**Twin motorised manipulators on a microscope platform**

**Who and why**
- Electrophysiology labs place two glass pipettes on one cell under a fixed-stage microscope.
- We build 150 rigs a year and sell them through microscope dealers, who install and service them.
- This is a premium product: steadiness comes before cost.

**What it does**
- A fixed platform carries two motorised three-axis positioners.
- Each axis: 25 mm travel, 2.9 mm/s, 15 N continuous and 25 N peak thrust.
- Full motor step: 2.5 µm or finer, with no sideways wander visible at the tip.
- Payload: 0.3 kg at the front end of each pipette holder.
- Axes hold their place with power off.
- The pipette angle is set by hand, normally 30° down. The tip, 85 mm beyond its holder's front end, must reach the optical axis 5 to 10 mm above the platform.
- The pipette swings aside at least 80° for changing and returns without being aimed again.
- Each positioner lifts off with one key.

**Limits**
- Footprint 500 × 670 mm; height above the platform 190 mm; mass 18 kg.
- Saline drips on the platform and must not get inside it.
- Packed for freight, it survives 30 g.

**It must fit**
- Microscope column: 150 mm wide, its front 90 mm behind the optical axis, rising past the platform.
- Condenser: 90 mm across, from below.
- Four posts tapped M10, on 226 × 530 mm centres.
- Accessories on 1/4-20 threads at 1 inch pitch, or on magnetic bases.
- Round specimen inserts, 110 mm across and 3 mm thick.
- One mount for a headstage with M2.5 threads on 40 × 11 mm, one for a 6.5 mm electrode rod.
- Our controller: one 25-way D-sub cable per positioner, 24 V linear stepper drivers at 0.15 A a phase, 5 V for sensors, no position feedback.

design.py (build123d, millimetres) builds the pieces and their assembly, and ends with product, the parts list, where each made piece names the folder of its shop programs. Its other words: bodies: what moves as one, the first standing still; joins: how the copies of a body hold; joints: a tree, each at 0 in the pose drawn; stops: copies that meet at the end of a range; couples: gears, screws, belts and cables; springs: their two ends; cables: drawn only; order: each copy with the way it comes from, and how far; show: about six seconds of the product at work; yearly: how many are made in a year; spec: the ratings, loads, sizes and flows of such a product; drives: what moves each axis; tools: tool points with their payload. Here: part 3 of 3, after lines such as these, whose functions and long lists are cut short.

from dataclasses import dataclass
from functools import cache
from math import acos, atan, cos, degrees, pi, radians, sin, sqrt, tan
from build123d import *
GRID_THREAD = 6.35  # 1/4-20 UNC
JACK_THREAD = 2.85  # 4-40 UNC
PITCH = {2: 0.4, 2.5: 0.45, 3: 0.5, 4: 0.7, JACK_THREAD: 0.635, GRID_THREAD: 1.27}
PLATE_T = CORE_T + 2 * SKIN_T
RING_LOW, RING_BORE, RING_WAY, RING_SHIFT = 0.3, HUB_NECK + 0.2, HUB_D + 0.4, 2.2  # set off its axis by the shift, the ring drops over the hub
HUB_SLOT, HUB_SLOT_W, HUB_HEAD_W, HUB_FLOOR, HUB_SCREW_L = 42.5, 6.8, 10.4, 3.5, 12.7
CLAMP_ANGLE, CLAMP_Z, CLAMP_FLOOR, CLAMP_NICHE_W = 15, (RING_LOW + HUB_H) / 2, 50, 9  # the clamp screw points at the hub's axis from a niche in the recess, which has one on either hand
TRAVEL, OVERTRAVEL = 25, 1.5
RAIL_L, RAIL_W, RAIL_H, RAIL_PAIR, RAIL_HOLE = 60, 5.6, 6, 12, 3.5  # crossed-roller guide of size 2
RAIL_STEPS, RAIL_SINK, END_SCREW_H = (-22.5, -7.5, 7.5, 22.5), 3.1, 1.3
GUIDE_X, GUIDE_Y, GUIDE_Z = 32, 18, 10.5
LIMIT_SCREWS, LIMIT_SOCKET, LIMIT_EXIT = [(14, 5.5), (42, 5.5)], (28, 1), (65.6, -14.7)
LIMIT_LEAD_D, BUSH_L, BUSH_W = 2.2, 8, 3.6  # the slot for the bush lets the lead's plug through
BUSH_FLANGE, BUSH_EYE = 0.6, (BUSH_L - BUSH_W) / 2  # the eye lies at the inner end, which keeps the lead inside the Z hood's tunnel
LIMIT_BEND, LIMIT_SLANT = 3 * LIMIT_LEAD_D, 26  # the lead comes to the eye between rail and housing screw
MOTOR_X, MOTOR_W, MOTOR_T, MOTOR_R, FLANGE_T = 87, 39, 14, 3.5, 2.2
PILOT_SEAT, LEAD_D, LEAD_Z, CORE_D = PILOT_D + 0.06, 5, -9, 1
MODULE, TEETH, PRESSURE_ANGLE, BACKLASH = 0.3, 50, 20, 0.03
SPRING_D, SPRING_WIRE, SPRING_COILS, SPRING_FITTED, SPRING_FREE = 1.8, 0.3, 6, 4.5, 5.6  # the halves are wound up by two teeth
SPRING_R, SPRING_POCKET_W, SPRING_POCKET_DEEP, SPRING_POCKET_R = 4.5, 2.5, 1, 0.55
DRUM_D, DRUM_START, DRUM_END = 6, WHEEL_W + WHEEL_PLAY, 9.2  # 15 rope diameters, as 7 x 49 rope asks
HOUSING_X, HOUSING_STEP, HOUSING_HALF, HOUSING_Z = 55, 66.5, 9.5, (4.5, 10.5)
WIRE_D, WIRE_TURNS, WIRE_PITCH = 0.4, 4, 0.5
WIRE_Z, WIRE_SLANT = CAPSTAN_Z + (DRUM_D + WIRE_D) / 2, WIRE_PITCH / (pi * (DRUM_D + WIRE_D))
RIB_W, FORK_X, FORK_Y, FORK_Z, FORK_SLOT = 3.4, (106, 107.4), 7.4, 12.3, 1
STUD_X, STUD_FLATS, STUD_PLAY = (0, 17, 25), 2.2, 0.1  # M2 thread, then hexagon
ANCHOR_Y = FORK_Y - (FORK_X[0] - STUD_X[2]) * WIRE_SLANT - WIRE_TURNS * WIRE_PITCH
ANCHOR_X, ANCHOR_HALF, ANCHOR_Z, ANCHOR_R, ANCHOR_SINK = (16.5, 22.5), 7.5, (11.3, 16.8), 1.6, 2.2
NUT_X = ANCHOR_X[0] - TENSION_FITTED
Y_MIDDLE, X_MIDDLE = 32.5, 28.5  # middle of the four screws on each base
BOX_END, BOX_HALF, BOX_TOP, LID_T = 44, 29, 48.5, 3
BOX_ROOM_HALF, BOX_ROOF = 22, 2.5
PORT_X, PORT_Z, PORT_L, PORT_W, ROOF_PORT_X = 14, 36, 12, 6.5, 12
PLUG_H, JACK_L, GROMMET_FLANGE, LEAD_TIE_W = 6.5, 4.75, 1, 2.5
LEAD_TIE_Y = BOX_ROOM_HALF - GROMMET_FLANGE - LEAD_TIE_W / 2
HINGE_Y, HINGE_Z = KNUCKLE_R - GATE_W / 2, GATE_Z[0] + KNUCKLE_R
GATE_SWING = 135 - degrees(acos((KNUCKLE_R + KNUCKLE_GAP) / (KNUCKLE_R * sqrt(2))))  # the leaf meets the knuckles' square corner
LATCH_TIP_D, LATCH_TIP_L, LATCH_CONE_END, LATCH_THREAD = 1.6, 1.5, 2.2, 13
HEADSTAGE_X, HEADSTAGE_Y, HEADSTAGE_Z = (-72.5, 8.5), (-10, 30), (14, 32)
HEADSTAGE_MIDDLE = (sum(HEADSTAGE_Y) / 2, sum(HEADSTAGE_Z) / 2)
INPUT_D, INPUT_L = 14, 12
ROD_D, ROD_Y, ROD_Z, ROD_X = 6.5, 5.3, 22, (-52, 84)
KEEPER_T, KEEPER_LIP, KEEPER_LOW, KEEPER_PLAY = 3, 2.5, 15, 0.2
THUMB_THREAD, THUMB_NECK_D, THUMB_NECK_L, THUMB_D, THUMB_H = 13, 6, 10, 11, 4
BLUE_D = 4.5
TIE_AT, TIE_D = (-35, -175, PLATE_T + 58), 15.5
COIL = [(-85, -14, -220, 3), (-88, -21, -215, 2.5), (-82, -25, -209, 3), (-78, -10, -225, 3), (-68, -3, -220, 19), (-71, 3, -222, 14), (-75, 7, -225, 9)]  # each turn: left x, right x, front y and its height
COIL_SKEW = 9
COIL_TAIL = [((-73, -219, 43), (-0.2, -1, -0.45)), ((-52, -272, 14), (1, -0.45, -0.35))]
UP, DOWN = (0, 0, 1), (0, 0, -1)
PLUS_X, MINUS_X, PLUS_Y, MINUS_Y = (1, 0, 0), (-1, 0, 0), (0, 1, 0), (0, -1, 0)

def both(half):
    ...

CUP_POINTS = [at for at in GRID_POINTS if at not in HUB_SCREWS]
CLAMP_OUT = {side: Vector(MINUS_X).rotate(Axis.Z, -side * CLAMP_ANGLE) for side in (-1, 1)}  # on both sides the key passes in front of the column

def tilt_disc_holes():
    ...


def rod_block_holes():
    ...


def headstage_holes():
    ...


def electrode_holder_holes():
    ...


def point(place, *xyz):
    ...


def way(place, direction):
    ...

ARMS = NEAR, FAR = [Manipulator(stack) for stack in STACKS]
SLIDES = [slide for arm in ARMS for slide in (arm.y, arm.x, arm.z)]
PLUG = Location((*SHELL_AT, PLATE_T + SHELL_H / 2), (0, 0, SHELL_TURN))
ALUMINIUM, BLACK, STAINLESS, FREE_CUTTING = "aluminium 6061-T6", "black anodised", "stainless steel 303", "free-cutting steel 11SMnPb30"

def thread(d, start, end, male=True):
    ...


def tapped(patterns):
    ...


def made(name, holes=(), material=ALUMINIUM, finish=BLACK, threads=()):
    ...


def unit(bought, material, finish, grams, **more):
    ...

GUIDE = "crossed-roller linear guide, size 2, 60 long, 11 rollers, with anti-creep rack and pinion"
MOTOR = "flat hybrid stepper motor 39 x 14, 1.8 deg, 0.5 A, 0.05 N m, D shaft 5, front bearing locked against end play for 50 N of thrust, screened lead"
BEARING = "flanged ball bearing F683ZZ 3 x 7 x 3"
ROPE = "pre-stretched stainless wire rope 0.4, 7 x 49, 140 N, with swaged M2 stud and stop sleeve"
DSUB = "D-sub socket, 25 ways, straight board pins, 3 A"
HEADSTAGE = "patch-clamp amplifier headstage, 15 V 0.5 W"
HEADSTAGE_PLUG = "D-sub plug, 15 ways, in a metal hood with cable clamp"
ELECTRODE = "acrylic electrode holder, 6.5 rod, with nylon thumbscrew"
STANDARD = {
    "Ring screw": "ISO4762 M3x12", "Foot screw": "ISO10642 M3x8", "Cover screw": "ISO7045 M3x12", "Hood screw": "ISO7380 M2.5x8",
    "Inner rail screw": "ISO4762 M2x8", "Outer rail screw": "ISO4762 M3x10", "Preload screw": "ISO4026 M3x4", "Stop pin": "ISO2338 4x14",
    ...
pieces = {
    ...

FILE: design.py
    **made("Latch screw", (), STAINLESS, "stainless steel", [thread(3, (0, 0, LATCH_CONE_END), (0, 0, LATCH_THREAD))]),
    **made("Latch knob"),
    **made("Tilt disc", tilt_disc_holes()), **made("Dovetail jaw"), **made("Dovetail plate"),
    **made("Rod block", rod_block_holes()), **made("Rod keeper"),
    **made("Rod thumbscrew", (), FREE_CUTTING, "blackened steel", [thread(3, (0, 0, -THUMB_THREAD), (0, 0, -KEEPER_T))]),
    "Honeycomb core": unit("steel honeycomb core 24 thick, 0.25 foil, cut to outline", "steel", "zinc steel", 1200),
    "Sealing cup": unit("nylon sealing cup for 1/4-20 holes in optical tops, 11 x 16", "PA6", "#6b6a2a plastic", 0.4),
    "Hub screw": unit("low-head socket screw 1/4-20 x 1/2", "steel", "blackened steel", 3, threads=[thread(GRID_THREAD, (0, 0, 0), (0, 0, -HUB_SCREW_L))]),
    "Inner rail": unit(GUIDE, "bearing steel", "ground steel", 14),
    "Outer rail": unit(GUIDE, "bearing steel", "ground steel", 14, threads=[thread(3, (x, RAIL_HOLE, RAIL_H / 2), (x, RAIL_HOLE, -1), False) for x in RAIL_STEPS]),
    "Roller cage": unit(GUIDE, "bearing steel", "brass", 1.3),
    "Motor flange": unit(MOTOR, "aluminium", "aluminium", 10),
    "Motor stator": unit(MOTOR, "laminated steel", "nickel", 62),
    "Motor rotor": unit(MOTOR, "steel", "ground steel", 22),
    "Earth tag": unit("solder tag M3, short", "brass, tinned", "tinned", 0.07),
    "Bearing outer ring": unit(BEARING, "bearing steel", "ground steel", 0.4),
    "Bearing inner ring": unit(BEARING, "bearing steel", "ground steel", 0.15),
    "Drive wire": unit(ROPE, "stainless steel 304", "stainless steel", 0.7, threads=[thread(2, (0, 0, STUD_X[0]), (0, 0, STUD_X[1]))]),
    "Wire turns": unit(ROPE, "stainless steel 304", "stainless steel", 0.05, flexible=True),
    "Wire sleeve": unit(ROPE, "stainless steel 304", "stainless steel", 0.03),
    "Limit socket": unit("JST SH socket, 4 ways, side entry, 1 A", "PA6", "white plastic", 0.1),
    "Limit plug": unit("JST SH plug, 4 ways, 1 A", "PA6", "white plastic", 0.1),
    "Lead bush": unit("slit oval sleeve grommet 8 x 3.6", "rubber EPDM", "black rubber", 0.15),
    "Port grommet": unit("oval sleeve grommet 12 x 6.5", "rubber EPDM", "black rubber", 0.2),
    "Lead tie": unit("cable tie 2.5 x 100, black nylon", "PA6", "black plastic", 0.12, flexible=True),
    "Lead socket": unit("PicoBlade header, 5 ways, upright, 1 A", "PA6", "white plastic", 0.13),
    "Lead plug": unit("PicoBlade plug, 5 ways, 1 A", "PA6", "white plastic", 0.13),
    "Sensor socket": unit("PicoBlade header, 4 ways, upright, 1 A", "PA6", "white plastic", 0.1),
    "Sensor plug": unit("PicoBlade plug, 4 ways, 1 A", "PA6", "white plastic", 0.1),
    "D-sub shell": unit(DSUB, "steel", "nickel", 5),
    "D-sub socket": unit(DSUB, "PBT-GF30", "white plastic", 6),
    "Jack screw": unit("D-sub jack screw 4-40 x 3/16", "brass", "nickel", 0.9, threads=[thread(JACK_THREAD, (0, 0, 0), (0, 0, -JACK_L))]),
    "Headstage": unit(HEADSTAGE, "aluminium", BLACK, 90, threads=tapped(headstage_holes())),
    "Input connector": unit(HEADSTAGE, "PTFE", "white plastic", 4),
    "Ground socket": unit(HEADSTAGE, "brass", "gold", 0.05),
    "Headstage plug": unit(HEADSTAGE_PLUG, "zinc", "nickel", 55),
    "Plug bush": unit(HEADSTAGE_PLUG, "PVC", "black plastic", 0.3),
    "Cable tie": unit("cable tie 3.6 x 140, black nylon", "PA6", "black plastic", 0.5, flexible=True),
    "Electrode holder": unit(ELECTRODE, "acrylic", "clear", 5.5, threads=tapped(electrode_holder_holes())),
    "Holder screw": unit(ELECTRODE, "PA6", "white plastic", 0.6, threads=[thread(3, (0, 0, 0), (0, 0, 4.5))]),
    "Limit magnet": {"bought": "MAGNET 3x3", "finish": "nickel"},  # south pole toward the board
    **{name: {"bought": size, "finish": "stainless steel"} for name, size in STANDARD.items()},
}


# ---------------------------------------------------------------- bodies, joints and drives
def of(k, *kinds):
    """The copies that belong to slide or manipulator k; a kind is a name, or (name, how many each has)."""
    counted = [kind if isinstance(kind, tuple) else (kind, 1) for kind in kinds]
    return [f"{name}-{k * count + i + 1}" for name, count in counted for i in range(count)]


def halves(k):
    """Base, carriage, cap and cap screws of slide k."""
    arm, axis = k // 3, SLIDES[k].axis
    cap = {"Y": "Y cap", "X": "X cover", "Z": "Z hood"}[axis]
    screws = of(arm, ("Hood screw", 2)) if axis == "Z" else of(k - arm, ("Cover screw", 2))
    return (*of(arm, f"{axis} base", f"{axis} carriage", cap), screws)


def links(k):
    """The bodies that carry the base and the carriage of slide k."""
    pair = {"Y": ("saddle", "foot"), "X": ("saddle", "column"), "Z": ("column", "lift")}[SLIDES[k].axis]
    return [f"{ARMS[k // 3].name} {link}" for link in pair]


LATCH_OPEN, LATCH_OFF = 5 * 360, 17 * 360  # five turns lift the point out of the lug
WHOLE_TURN = [-180, 180]
HEAD_COPIES = [
    of(0, "Dovetail plate", ("Headstage screw", 4), "Headstage", "Input connector", "Ground socket", "Cable tie"),
    of(0, "Rod block", "Rod keeper", "Rod thumbscrew", "Electrode holder", "Holder screw"),
]
UNDER_SKIN = of(0, ("Grid nut", 4), ("Sealing cup", len(CUP_POINTS)))
bodies = {"platform": ["Bottom skin-1"]}
joints, couples, drives, stops, springs = [], [], [], [], []
joins = [[copy, skin_copy, "glue"] for copy in of(0, "Honeycomb core", ("Edge band", 2), ("Leg sleeve", 4), "Aperture liner") for skin_copy in ("Bottom skin-1", "Top skin-1")]
joins += [[copy, "Top skin-1", "glue"] for copy in UNDER_SKIN]
joins += [["Round insert-1", "Aperture liner-1", "rests"], ["Headstage plug-1", "Top skin-1", "rests"]]

for a, arm in enumerate(ARMS):
    n = arm.name
    bodies[f"{n} foot"] = of(a, "Swivel ring", "Foot plate", ("Ring screw", 4), "Swivel clamp screw", ("Foot screw", 4))
    bodies[f"{n} saddle"] = of(a, ("Stack screw", 4), ("Stack dowel", 2), "Earth tag")
    bodies[f"{n} column"] = of(
        a, "Z bracket", ("Bracket screw", 4), ("Bracket dowel", 2), ("Upright screw", 4), ("Upright dowel", 2), "Junction box", "Port grommet", "Lead tie", ("Box screw", 2),
        "Box lid", ("Lid screw", 2), "D-sub shell", "D-sub socket", ("Jack screw", 2), "Junction board", ("Lead socket", 3), ("Lead plug", 3), ("Sensor socket", 3), ("Sensor plug", 3),
    )
    bodies[f"{n} lift"] = of(a, "Fixed leaf", ("Gate screw", 4), ("Gate dowel", 2))
    bodies[f"{n} leaf"] = of(a, "Swing leaf", "Hinge pin", "Tilt set screw")
    bodies[f"{n} thumbscrew"] = of(a, "Latch screw", "Latch knob")
    bodies[f"{n} head"] = of(a, "Tilt disc", "Dovetail jaw", "Jaw screw") + HEAD_COPIES[a]
    for dowel, seat in (("Stack dowel", "Y base"), ("Bracket dowel", "X carriage"), ("Upright dowel", "Z base"), ("Gate dowel", "Z carriage")):
        joins += [[pin, *of(a, seat), "press"] for pin in of(a, (dowel, 2))]
    joins += [[*of(a, "Hinge pin", "Swing leaf"), "press"], [*of(a, "Latch knob", "Latch screw"), "press"], [*of(a, "Junction board", "D-sub socket"), "solder"], [*of(a, "Port grommet", "Junction box"), "press"]]
    joins += [[screw, *of(a, "Box lid"), "glue"] for screw in of(a, ("Jack screw", 2))]  # thread locker
    joints.append({"name": f"{n} swivel", "type": "hinge", "on": "platform", "moves": f"{n} foot", "at": point(arm.foot, 0, 0, CLAMP_Z), "axis": UP, "range": WHOLE_TURN, "holds_by": of(a, "Swivel clamp screw", "Swivel hub")})

    for k in range(3 * a, 3 * a + 3):
        s = SLIDES[k]
        base_copy, carriage_copy, cap_copy, cap_screws = halves(k)
        base_link, carriage_link = links(k)
        bodies[base_link] += [base_copy, *of(
            k, ("Inner rail", 2), ("Inner rail screw", 8), "Stop pin", "Motor flange", "Motor stator", ("Motor screw", 4), "Gear housing", ("Bearing outer ring", 2),
            ("Housing screw", 2), "Limit board", "Limit socket", "Limit plug", "Lead bush", ("Board screw", 2),
        )]
        bodies[carriage_link] += [carriage_copy, cap_copy, *cap_screws, *of(
            k, ("Outer rail", 2), ("Outer rail screw", 8), ("Preload screw", 4), "Wire anchor", ("Anchor screw", 2), "Drive wire", "Wire sleeve", "Tension spring", "Tension nut", "Limit magnet",
        )]
        bodies[f"{s.name} drum"] = of(k, "Capstan", "Worm wheel", "Wheel pin", "Wheel set screw", "Mesh spring", ("Bearing inner ring", 2), "Wire turns")
        bodies[f"{s.name} free half"] = of(k, "Backlash wheel")
        bodies[f"{s.name} rotor"] = of(k, "Motor rotor", "Worm", "Worm set screw")
        joins += [[ring, *of(k, seat), "glue"] for kind, seat in (("Bearing outer ring", "Gear housing"), ("Bearing inner ring", "Capstan")) for ring in of(k, (kind, 2))]  # retaining compound
        joins += [[screw, carriage_copy, "glue"] for screw in of(k, ("Preload screw", 4))]  # thread locker
        joins += [[*of(k, *pair), "glue"] for pair in (("Worm set screw", "Worm"), ("Wheel set screw", "Worm wheel"), ("Tension nut", "Drive wire"))]  # thread locker
        joins += [
            [*of(k, "Wire turns", "Capstan"), "tie"],  # the turns grip the drum by friction
            [*of(k, "Wheel pin", "Worm wheel"), "press"],
            [*of(k, "Limit magnet"), carriage_copy, "glue"], [*of(k, "Stop pin"), base_copy, "press"], [*of(k, "Lead bush"), base_copy, "press"],
            [*of(k, "Limit socket", "Limit board"), "solder"], *[[socket, *of(a, "Junction board"), "solder"] for socket in of(k, "Lead socket", "Sensor socket")],
            *[[*of(k, f"{kind} plug", f"{kind} socket"), "press"] for kind in ("Limit", "Lead", "Sensor")],  # friction locks, pulled by hand
        ]
        end, seat = [point(s.capstan, x, SPRING_R, 0) for x in both(SPRING_FITTED / 2)]
        springs.append({"copy": of(k, "Mesh spring")[0], "from": [f"{s.name} drum", seat], "to": [f"{s.name} free half", end]})
        springs.append({"copy": of(k, "Tension spring")[0], "from": [carriage_link, point(s.stud, 0, 0, NUT_X)], "to": [carriage_link, point(s.stud, 0, 0, ANCHOR_X[0])]})
        # The Y slide lies on its carriage, so there it is the base that travels.
        fixed, moving, along = (carriage_link, base_link, PLUS_X) if s.axis == "Y" else (base_link, carriage_link, MINUS_X)
        guide = {"type": "slide", "on": fixed, "at": point(s.base, GUIDE_X, 0, GUIDE_Z), "axis": way(s.base, along)}
        shaft = {"type": "hinge", "on": base_link, "at": point(s.capstan, 0, 0, 0), "axis": way(s.capstan, UP)}
        joints += [
            {"name": s.name, "moves": moving, "range": [-s.reading, TRAVEL - s.reading], **guide},
            {"name": f"{s.name} capstan", "moves": f"{s.name} drum", **shaft},
            {"name": f"{s.name} free half", "moves": f"{s.name} free half", **shaft},
            {"name": f"{s.name} motor", "type": "hinge", "on": base_link, "moves": f"{s.name} rotor", "at": point(s.shaft, 0, 0, 0), "axis": way(s.shaft, UP)},
        ]
        couples += [
            {"follows": f"{s.name} capstan", "drive": s.name, "ratio": -360 / (pi * (DRUM_D + WIRE_D)), "cable": True},
            {"follows": f"{s.name} motor", "drive": f"{s.name} capstan", "ratio": TEETH, "between": of(k, "Worm", "Worm wheel")},
            {"follows": f"{s.name} free half", "drive": f"{s.name} motor", "ratio": 1 / TEETH, "between": of(k, "Backlash wheel", "Worm")},
        ]
        for i in (0, 1):  # the rollers make half the travel; rack and pinion lie inside the guide
            cage = f"{s.name} cage {i + 1}"
            bodies[cage] = of(2 * k + i, "Roller cage")
            joints.append({"name": cage, "moves": cage, "range": [-s.reading / 2, (TRAVEL - s.reading) / 2], **guide})
            couples.append({"follows": cage, "drive": s.name, "ratio": 0.5, "between": of(2 * k + i, "Roller cage", "Inner rail" if s.axis == "Y" else "Outer rail"), "unit": True})
        # The peak takes 11 N mm, and the motor gives 15 at the current that is set. Drawing back, the sprung wire slips from 28 N;
        # feeding in, it holds and the motor stalls at about 40 N, with 70 N in the wire and 370 MPa on the teeth. The worm locks itself.
        drives.append({"joint": s.name, "by": of(k, "Motor stator", "Motor rotor"), "rated": 15, "peak": 25, "speed": 2.9})

    joints += [
        {"name": f"{n} gate", "type": "hinge", "on": f"{n} lift", "moves": f"{n} leaf", "at": point(arm.gate, 0, HINGE_Y, HINGE_Z), "axis": way(arm.gate, PLUS_X),
         "range": [0, GATE_SWING], "after": {f"{n} latch": LATCH_OPEN}, "holds_by": of(a, "Latch screw", "Swing leaf")},
        {"name": f"{n} latch", "type": "screw", "on": f"{n} lift", "moves": f"{n} thumbscrew", "at": point(arm.latch, 0, 0, 0), "axis": UP, "pitch": PITCH[3], "range": [0, LATCH_OFF], "comes_out": True},
        {"name": f"{n} tilt", "type": "hinge", "on": f"{n} leaf", "moves": f"{n} head", "at": point(arm.head, 0, 0, 0), "axis": [arm.side, 0, 0], "range": WHOLE_TURN, "holds_by": of(a, "Tilt set screw", "Tilt disc")},
    ]
    stops += [{"joint": f"{n} gate", "at": angle, "between": of(a, "Swing leaf", "Fixed leaf")} for angle in (0, GATE_SWING)]


# ---------------------------------------------------------------- order of assembly
def put(what, place=Location(), direction=UP, travel=40):
    return {"put": what, "from": way(place, direction), "travel": travel}


def built_aside(name, steps, *arrival, **more):
    return [{"group": name, "steps": steps}, {**put([f"@{name}"], *arrival), **more}]


def shifted(what, place, shift, height=60):
    """It comes down beside its place, and is pushed home by this shift."""
    return {"put": what, "path": [[v * Vector(shift).length for v in way(place, shift)], [v * height for v in way(place, UP)]]}


def lowered(what, reach):
    """It comes down behind the box, and goes in from this far."""
    return {"put": what, "path": [[reach, 0, 0], [0, 0, 50]]}


def base_steps(k):
    """A base gets its motor, gears and limit board."""
    s, base = SLIDES[k], SLIDES[k].base
    bearings = [of(2 * k + i, "Bearing outer ring", "Bearing inner ring") for i in (0, 1)]
    gearing = of(k, "Gear housing", "Worm wheel", "Mesh spring", "Backlash wheel", "Wheel pin", "Capstan", "Wheel set screw") + bearings[0] + bearings[1]
    return [
        {"put": [halves(k)[0]]},
        put(of(k, "Stop pin"), base),
        *built_aside(f"{s.name} gearing", [
            {"put": of(k, "Gear housing")},
            *built_aside(f"{s.name} split wheel", [  # the free half is turned on its pilot against the spring until the pin goes in
                {"put": of(k, "Worm wheel")}, *[put(of(k, kind), base, PLUS_Y) for kind in ("Mesh spring", "Backlash wheel", "Wheel pin")],
            ], base),
            put(of(k, "Capstan"), base, PLUS_Y), put(bearings[0], base, MINUS_Y), put(bearings[1], base, PLUS_Y), put(of(k, "Wheel set screw"), base),
        ], base),
        *built_aside(f"{s.name} stepper", [
            {"put": of(k, "Motor flange", "Motor stator", "Motor rotor")}, put(of(k, "Worm"), base), put(of(k, "Worm set screw"), base, PLUS_X),
        ], base, DOWN, aside={copy: way(base, MINUS_X) for copy in gearing}),  # the housing lies back until the worm is in, and is then pushed against its stop
        put(of(k, ("Housing screw", 2)), base),
        *([put(of(k // 3, "Earth tag"), base, DOWN)] if s.axis == "Y" else []),
        put(of(k, ("Motor screw", 4)), base, DOWN),
        *built_aside(f"{s.name} limits", [{"put": of(k, "Limit board")}, put(of(k, "Limit socket"), base), put(of(k, "Limit plug"), base, PLUS_X)], base),
        put(of(k, ("Board screw", 2)), base), put(of(k, "Lead bush"), base),
    ]


def carriage_steps(k):
    """Guides, wire and carriage go onto the base."""
    s, base = SLIDES[k], SLIDES[k].base
    _, carriage_copy, cap_copy, cap_screws = halves(k)
    return [
        *[put(of(2 * k + i, "Inner rail", "Roller cage", "Outer rail"), base) for i in (0, 1)],
        put(of(k, ("Inner rail screw", 8)), base),
        {"put": of(k, "Wire turns"), "in_place": "wound"},  # while the drum lies open
        {"group": f"{s.name} carriage", "steps": [{"put": [carriage_copy]}, put(of(k, "Limit magnet", "Wire anchor"), base, DOWN), put(of(k, ("Anchor screw", 2)), base, DOWN)]},
        shifted([f"@{s.name} carriage"], base, PLUS_X),  # until the pocket's end meets the outer rails
        put(of(k, ("Outer rail screw", 8)), base), put(of(k, ("Preload screw", 4)), base, PLUS_Y),
        {"put": of(k, "Drive wire", "Wire sleeve"), "in_place": "threaded"},  # with the carriage run out, which bares anchor and fork
        put(of(k, "Tension spring"), base, MINUS_X), put(of(k, "Tension nut"), base, MINUS_X),
        put([cap_copy], base, PLUS_X if s.axis == "Z" else UP), put(cap_screws, base),
    ]


def bench_steps(a):
    """A manipulator is built on the bench, from three finished slides."""
    arm, n = ARMS[a], ARMS[a].name
    y, x, z = range(3 * a, 3 * a + 3)
    return [
        *base_steps(y), put(of(a, ("Stack dowel", 2))), *carriage_steps(y),
        put(of(a, "Foot plate"), arm.y.base), put(of(a, ("Foot screw", 4)), arm.y.base),
        put(of(a, "Swivel ring"), arm.y.base), put(of(a, ("Ring screw", 4))),
        *built_aside(f"{n} X slide", [*base_steps(x), *carriage_steps(x)]),
        put(of(a, ("Stack screw", 4))),
        put(of(a, ("Bracket dowel", 2))), put(of(a, "Z bracket")), put(of(a, ("Bracket screw", 4)), travel=60),
        *built_aside(f"{n} box", [{"put": of(a, "Junction box")}, put(of(a, "Port grommet"), arm.box, (0, -arm.side, 0), 15)]),
        put(of(a, ("Box screw", 2)), arm.box, MINUS_X),
        *built_aside(f"{n} Z slide", [*base_steps(z), put(of(a, ("Upright dowel", 2)), arm.z.base, DOWN), *carriage_steps(z)], arm.z.base),
        put(of(a, ("Upright screw", 4)), arm.box, PLUS_X, 120),
        {"put": of(a, "Lead tie"), "in_place": "tied"},
        {"group": f"{n} lid", "steps": [
            {"put": of(a, "Box lid")}, put(of(a, "D-sub shell", "D-sub socket"), arm.dsub), put(of(a, ("Jack screw", 2)), arm.dsub),
            put(of(a, "Junction board"), arm.board), put(of(a, ("Lead socket", 3), ("Sensor socket", 3)), arm.board), put(of(a, ("Lead plug", 3), ("Sensor plug", 3)), arm.board),
        ]},
        lowered([f"@{n} lid"], 15), lowered(of(a, ("Lid screw", 2)), 20),
        put(of(a, ("Gate dowel", 2)), arm.gate), put(of(a, "Fixed leaf"), arm.gate), put(of(a, ("Gate screw", 4)), arm.gate),
        put(of(a, "Swing leaf"), arm.gate), put(of(a, "Hinge pin"), arm.gate, PLUS_X, 55),
        *built_aside(f"{n} latch pin", [{"put": of(a, "Latch screw")}, put(of(a, "Latch knob"))]),
        put(of(a, "Tilt disc"), arm.gate), put(of(a, "Tilt set screw"), arm.gate, MINUS_Y),
        put(of(a, "Dovetail jaw"), arm.head, PLUS_Y), put(of(a, "Jaw screw"), arm.head, PLUS_Y),
    ]


def manipulator_steps(a):
    """The hub is bolted to the grid, and the finished manipulator drops over it."""
    arm = ARMS[a]
    return [
        put(of(a, "Swivel hub")), put(of(a, ("Hub screw", 2))),
        {"group": f"{arm.name} manipulator", "steps": bench_steps(a)},
        shifted([f"@{arm.name} manipulator"], arm.foot, (RING_SHIFT, 0, 0)),
        put(of(a, "Swivel clamp screw"), arm.foot, CLAMP_OUT[arm.side]),
    ]


order = [
    {"put": ["Bottom skin-1"]},
    put(of(0, ("Leg sleeve", 4), "Aperture liner")), put(["Honeycomb core-1"]), put(["Edge band-1"]), put(["Edge band-2"]),
    *built_aside("top", [{"put": ["Top skin-1"]}, put(UNDER_SKIN, direction=DOWN)]), put(["Round insert-1"]),
    *manipulator_steps(0), *manipulator_steps(1),
    *built_aside("headstage", [
        {"put": of(0, "Headstage", "Input connector", "Ground socket")}, put(["Dovetail plate-1"], NEAR.head, DOWN), put(of(0, ("Headstage screw", 4)), NEAR.head, DOWN),
    ], NEAR.head, PLUS_X, 110),
    *built_aside("rod clamp", [
        {"put": ["Rod block-1"]}, put(of(0, "Electrode holder", "Holder screw"), FAR.head), put(["Rod keeper-1"], FAR.head), put(["Rod thumbscrew-1"], FAR.head),
    ], FAR.head, MINUS_X, 110),
    put(of(0, "Headstage plug", "Plug bush")),
    {"put": ["Cable tie-1"], "in_place": "tied"},
]


# ---------------------------------------------------------------- cables
def via(body, place, at, direction):
    return [body, point(place, *at), way(place, direction)]


def wire_spans(k):
    """The drive wire from its stud into the first turn on the drum, and from the last turn to its sleeve."""
    s, (base_link, carriage_link) = SLIDES[k], links(k)

    def wound(body, turns):
        return via(body, s.turns * Location((0, 0, turns * WIRE_PITCH), (0, 0, 360 * turns)), ((DRUM_D + WIRE_D) / 2, 0, 0), (0, 1, WIRE_SLANT))

    stud, fork = [via(carriage_link, s.carriage, (x, y, WIRE_Z), (1, WIRE_SLANT, 0)) for x, y in ((STUD_X[2], ANCHOR_Y), (FORK_X[0], FORK_Y))]
    drum = f"{s.name} drum"
    spans = [stud, wound(base_link, 0), wound(drum, 0.1)], [wound(drum, WIRE_TURNS - 0.1), wound(base_link, WIRE_TURNS), fork]
    return [{"d": WIRE_D, "finish": "stainless steel", "through": span} for span in spans]


def slide_cables(k):
    """The motor's cores, which lie side by side, and the limit board's lead run in one screened sleeve to the box, each to its own plug."""
    s, arm = SLIDES[k], ARMS[k // 3]
    base_link, column, out = links(k)[0], f"{arm.name} column", arm.side
    side, slant = -MOTOR_W / 2, Vector(PLUS_X).rotate(Axis.Z, -LIMIT_SLANT)
    eye = s.base * Pos(LIMIT_EXIT[0], LIMIT_EXIT[1] + BUSH_EYE, 0)
    mouth = Vector(0, 0, HOUSING_Z[0] + BUSH_FLANGE)
    cores = [via(base_link, s.motor, (side + 1, 0, LEAD_Z), MINUS_X)]
    limit = [
        via(base_link, s.socket, (4.5, 0, 1.45), PLUS_X),
        via(base_link, eye, mouth + (Vector(UP) - slant) * LIMIT_BEND, slant),
        via(base_link, eye, mouth, DOWN),
        via(base_link, eye, (0, 0, 0), DOWN),
    ]
    port = [via(column, arm.box, (PORT_X + (PORT_L - PORT_W) / 2 * (1 if s.axis == "Y" else -1), out * y, PORT_Z), (0, -out, 0)) for y in (BOX_HALF, LEAD_TIE_Y - LEAD_TIE_W / 2)]
    if s.axis == "Y":  # the bare cores turn up between motor and X slide; the sleeve's bow pays out over the X travel
        cores += [via(base_link, s.motor, (side - 3.5, 0, LEAD_Z - 4), DOWN)]
        limit += [via(base_link, s.motor, (side - 3.5, -7, LEAD_Z + 1.5), (-0.4, 1, -0.5))]
        sleeve = [
            via(base_link, arm.x.base, (X_MIDDLE, out * 34, 18), (0, out, 0.6)),
            via(base_link, arm.x.base, (X_MIDDLE - 3, out * 56, 33), (-1, 0, 1)),
            *port,
        ]
    elif s.axis == "X":  # the limit lead goes round the motor's corner
        limit += [via(base_link, s.base, (LIMIT_EXIT[0] + 1, out * 19, LEAD_Z + 1), (0.6, out, -0.1))]
        sleeve = [
            via(base_link, s.motor, (side - 12, 0, LEAD_Z), MINUS_X),
            via(base_link, s.base, (77, out * 58, 3), (-1, out * 0.9, 0.8)),
            via(base_link, s.base, (27, out * 69, 29), (-1, -out * 0.3, 0.3)),
            *port,
        ]
    else:
        limit += [via(base_link, s.motor, (side - 3, -7, LEAD_Z + 1), (-0.3, 1, -0.3))]
        sleeve = [via(base_link, s.motor, (side - 11, 0, LEAD_Z), MINUS_X), via(column, arm.box, (ROOF_PORT_X, 0, BOX_TOP - BOX_ROOF), DOWN)]
    boot = [{"d": LEAD_D, "finish": "black rubber", "through": [*cores, sleeve[0]]}] if s.axis == "X" else []  # shrunk on, from motor to sleeve
    ends = [via(column, sockets[k % 3], (0, 0, PLUG_H), DOWN) for sockets in (arm.sockets, arm.sensor_sockets)]  # in the box they have slack for taking the lid off
    return [
        {"d": CORE_D, "finish": "#b02a20 plastic", "through": [*cores, *sleeve, ends[0]]},
        {"d": LIMIT_LEAD_D, "finish": "black rubber", "through": [*limit, *sleeve, ends[1]]},
        {"d": LEAD_D, "finish": "black rubber" if s.axis == "Z" else "#55565a plastic", "through": cores * (s.axis == "Z") + sleeve},
        *boot,
    ]


def headstage_cable():
    """Nearly two metres, coiled and tied, leaning on the platform."""
    tie = Vector(TIE_AT)
    through = [via("near head", NEAR.head, (HEADSTAGE_X[1], *HEADSTAGE_MIDDLE), PLUS_X)]
    for turn, (left, right, reach, lift) in enumerate(COIL):
        around = 2 * pi * turn / len(COIL)
        top = tie + Vector(0, sin(around), cos(around)) * (TIE_D - BLUE_D) / 2
        foot = Vector((left + right) / 2 - COIL_SKEW, reach, PLATE_T + lift)
        down, middle = (foot - top).normalized(), (foot + top) / 2
        through += [
            via("near head", Location(), top, MINUS_X), via("platform", Location(), (left, middle.Y, middle.Z - 2), down),
            via("platform", Location(), foot, PLUS_X), via("platform", Location(), (right, middle.Y, middle.Z + 4), -down),
        ]
    through += [via("near head", Location(), tie, MINUS_X), *[via("platform", Pos(0, 0, PLATE_T), at, direction) for at, direction in COIL_TAIL], via("platform", PLUG, (0, 0, 0), PLUS_X)]
    return {"d": BLUE_D, "finish": "#1f47b8 plastic", "through": through}


# Supply: the controller and the amplifier stand in cabinets of their own.
# Motor rail: the controller's 24 V linear drivers, which don't switch near the headstage, set to 0.15 A a phase, through D-sub
#   pins 1-4 (Y), 5-8 (Z) and 10-13 (X), the junction board and a five-way plug, to that slide's motor. Plugs and cores bear 1 A.
# Sensor rail: 5 V, up to 50 mA from the controller on pin 16 (ground on 17), through a four-way plug and the thin lead to
#   each limit board. Its two Hall switches come back on the other two cores, to pins 14-15 (Y), 20-21 (Z) and 24-25 (X).
#   The lead is wired one to one: way 1 home, 2 far, 3 plus, 4 ground.
# Earth: each sleeve's screen runs from its motor's case through the fifth way to pin 9, the controller's chassis. Screws in bare
#   threads and the steel guides bond the slides, box and D-sub shell to it; the tag on each Y motor takes the user's earth lead.
# Headstage rail: 15 V from the amplifier through the blue cable and its 15-way plug.
# There is no brake, encoder, fan or stop button on the rig: the controller's mains switch cuts the drives.
cables = [*[cable for k in range(len(SLIDES)) for cable in slide_cables(k) + wire_spans(k)], headstage_cable()]

product = {
    "name": "Twin motorised micromanipulators on a microscope platform",
    "yearly": 150,
    "pieces": pieces,
    "bodies": bodies,
    "joins": joins,
    "joints": joints,
    "stops": stops,
    "couples": couples,
    "springs": springs,
    "drives": drives,
    "tools": [
        {"on": "Input connector-1", "at": point(NEAR.head, HEADSTAGE_X[0] - INPUT_L, *HEADSTAGE_MIDDLE), "payload_kg": 0.3},
        {"on": "Electrode holder-1", "at": point(FAR.head, ROD_X[1], ROD_Y, ROD_Z), "payload_kg": 0.3},
    ],
    "cables": cables,
    "order": order,
    "show": [
        {"move": {"near X": 20, "far X": 22, "near Y": 11, "far Y": 11, "near Z": -8}, "seconds": 1.5},
        {"move": {"near X": 0, "far X": 9, "near Y": -12, "far Y": -12, "near Z": 17, "far Z": 25}, "seconds": 2},
        {"move": {"near Y": 13, "far Y": 0, "far X": 0, "near Z": -8, "far Z": 0}, "seconds": 1.5},
        {"move": {"far latch": LATCH_OPEN, "near Y": 0, "near Z": 0}, "seconds": 0.7},
        {"move": {"far gate": 70}, "seconds": 1},
    ],
    # The mass is an estimate: two manipulators of 1.7 kg, the steel sandwich and the heads.
    "spec": {"size": [440, 600, None], "grams": 16000, "volts": 24, "mates": [["Top skin-1", "1/4-20"]]},
}
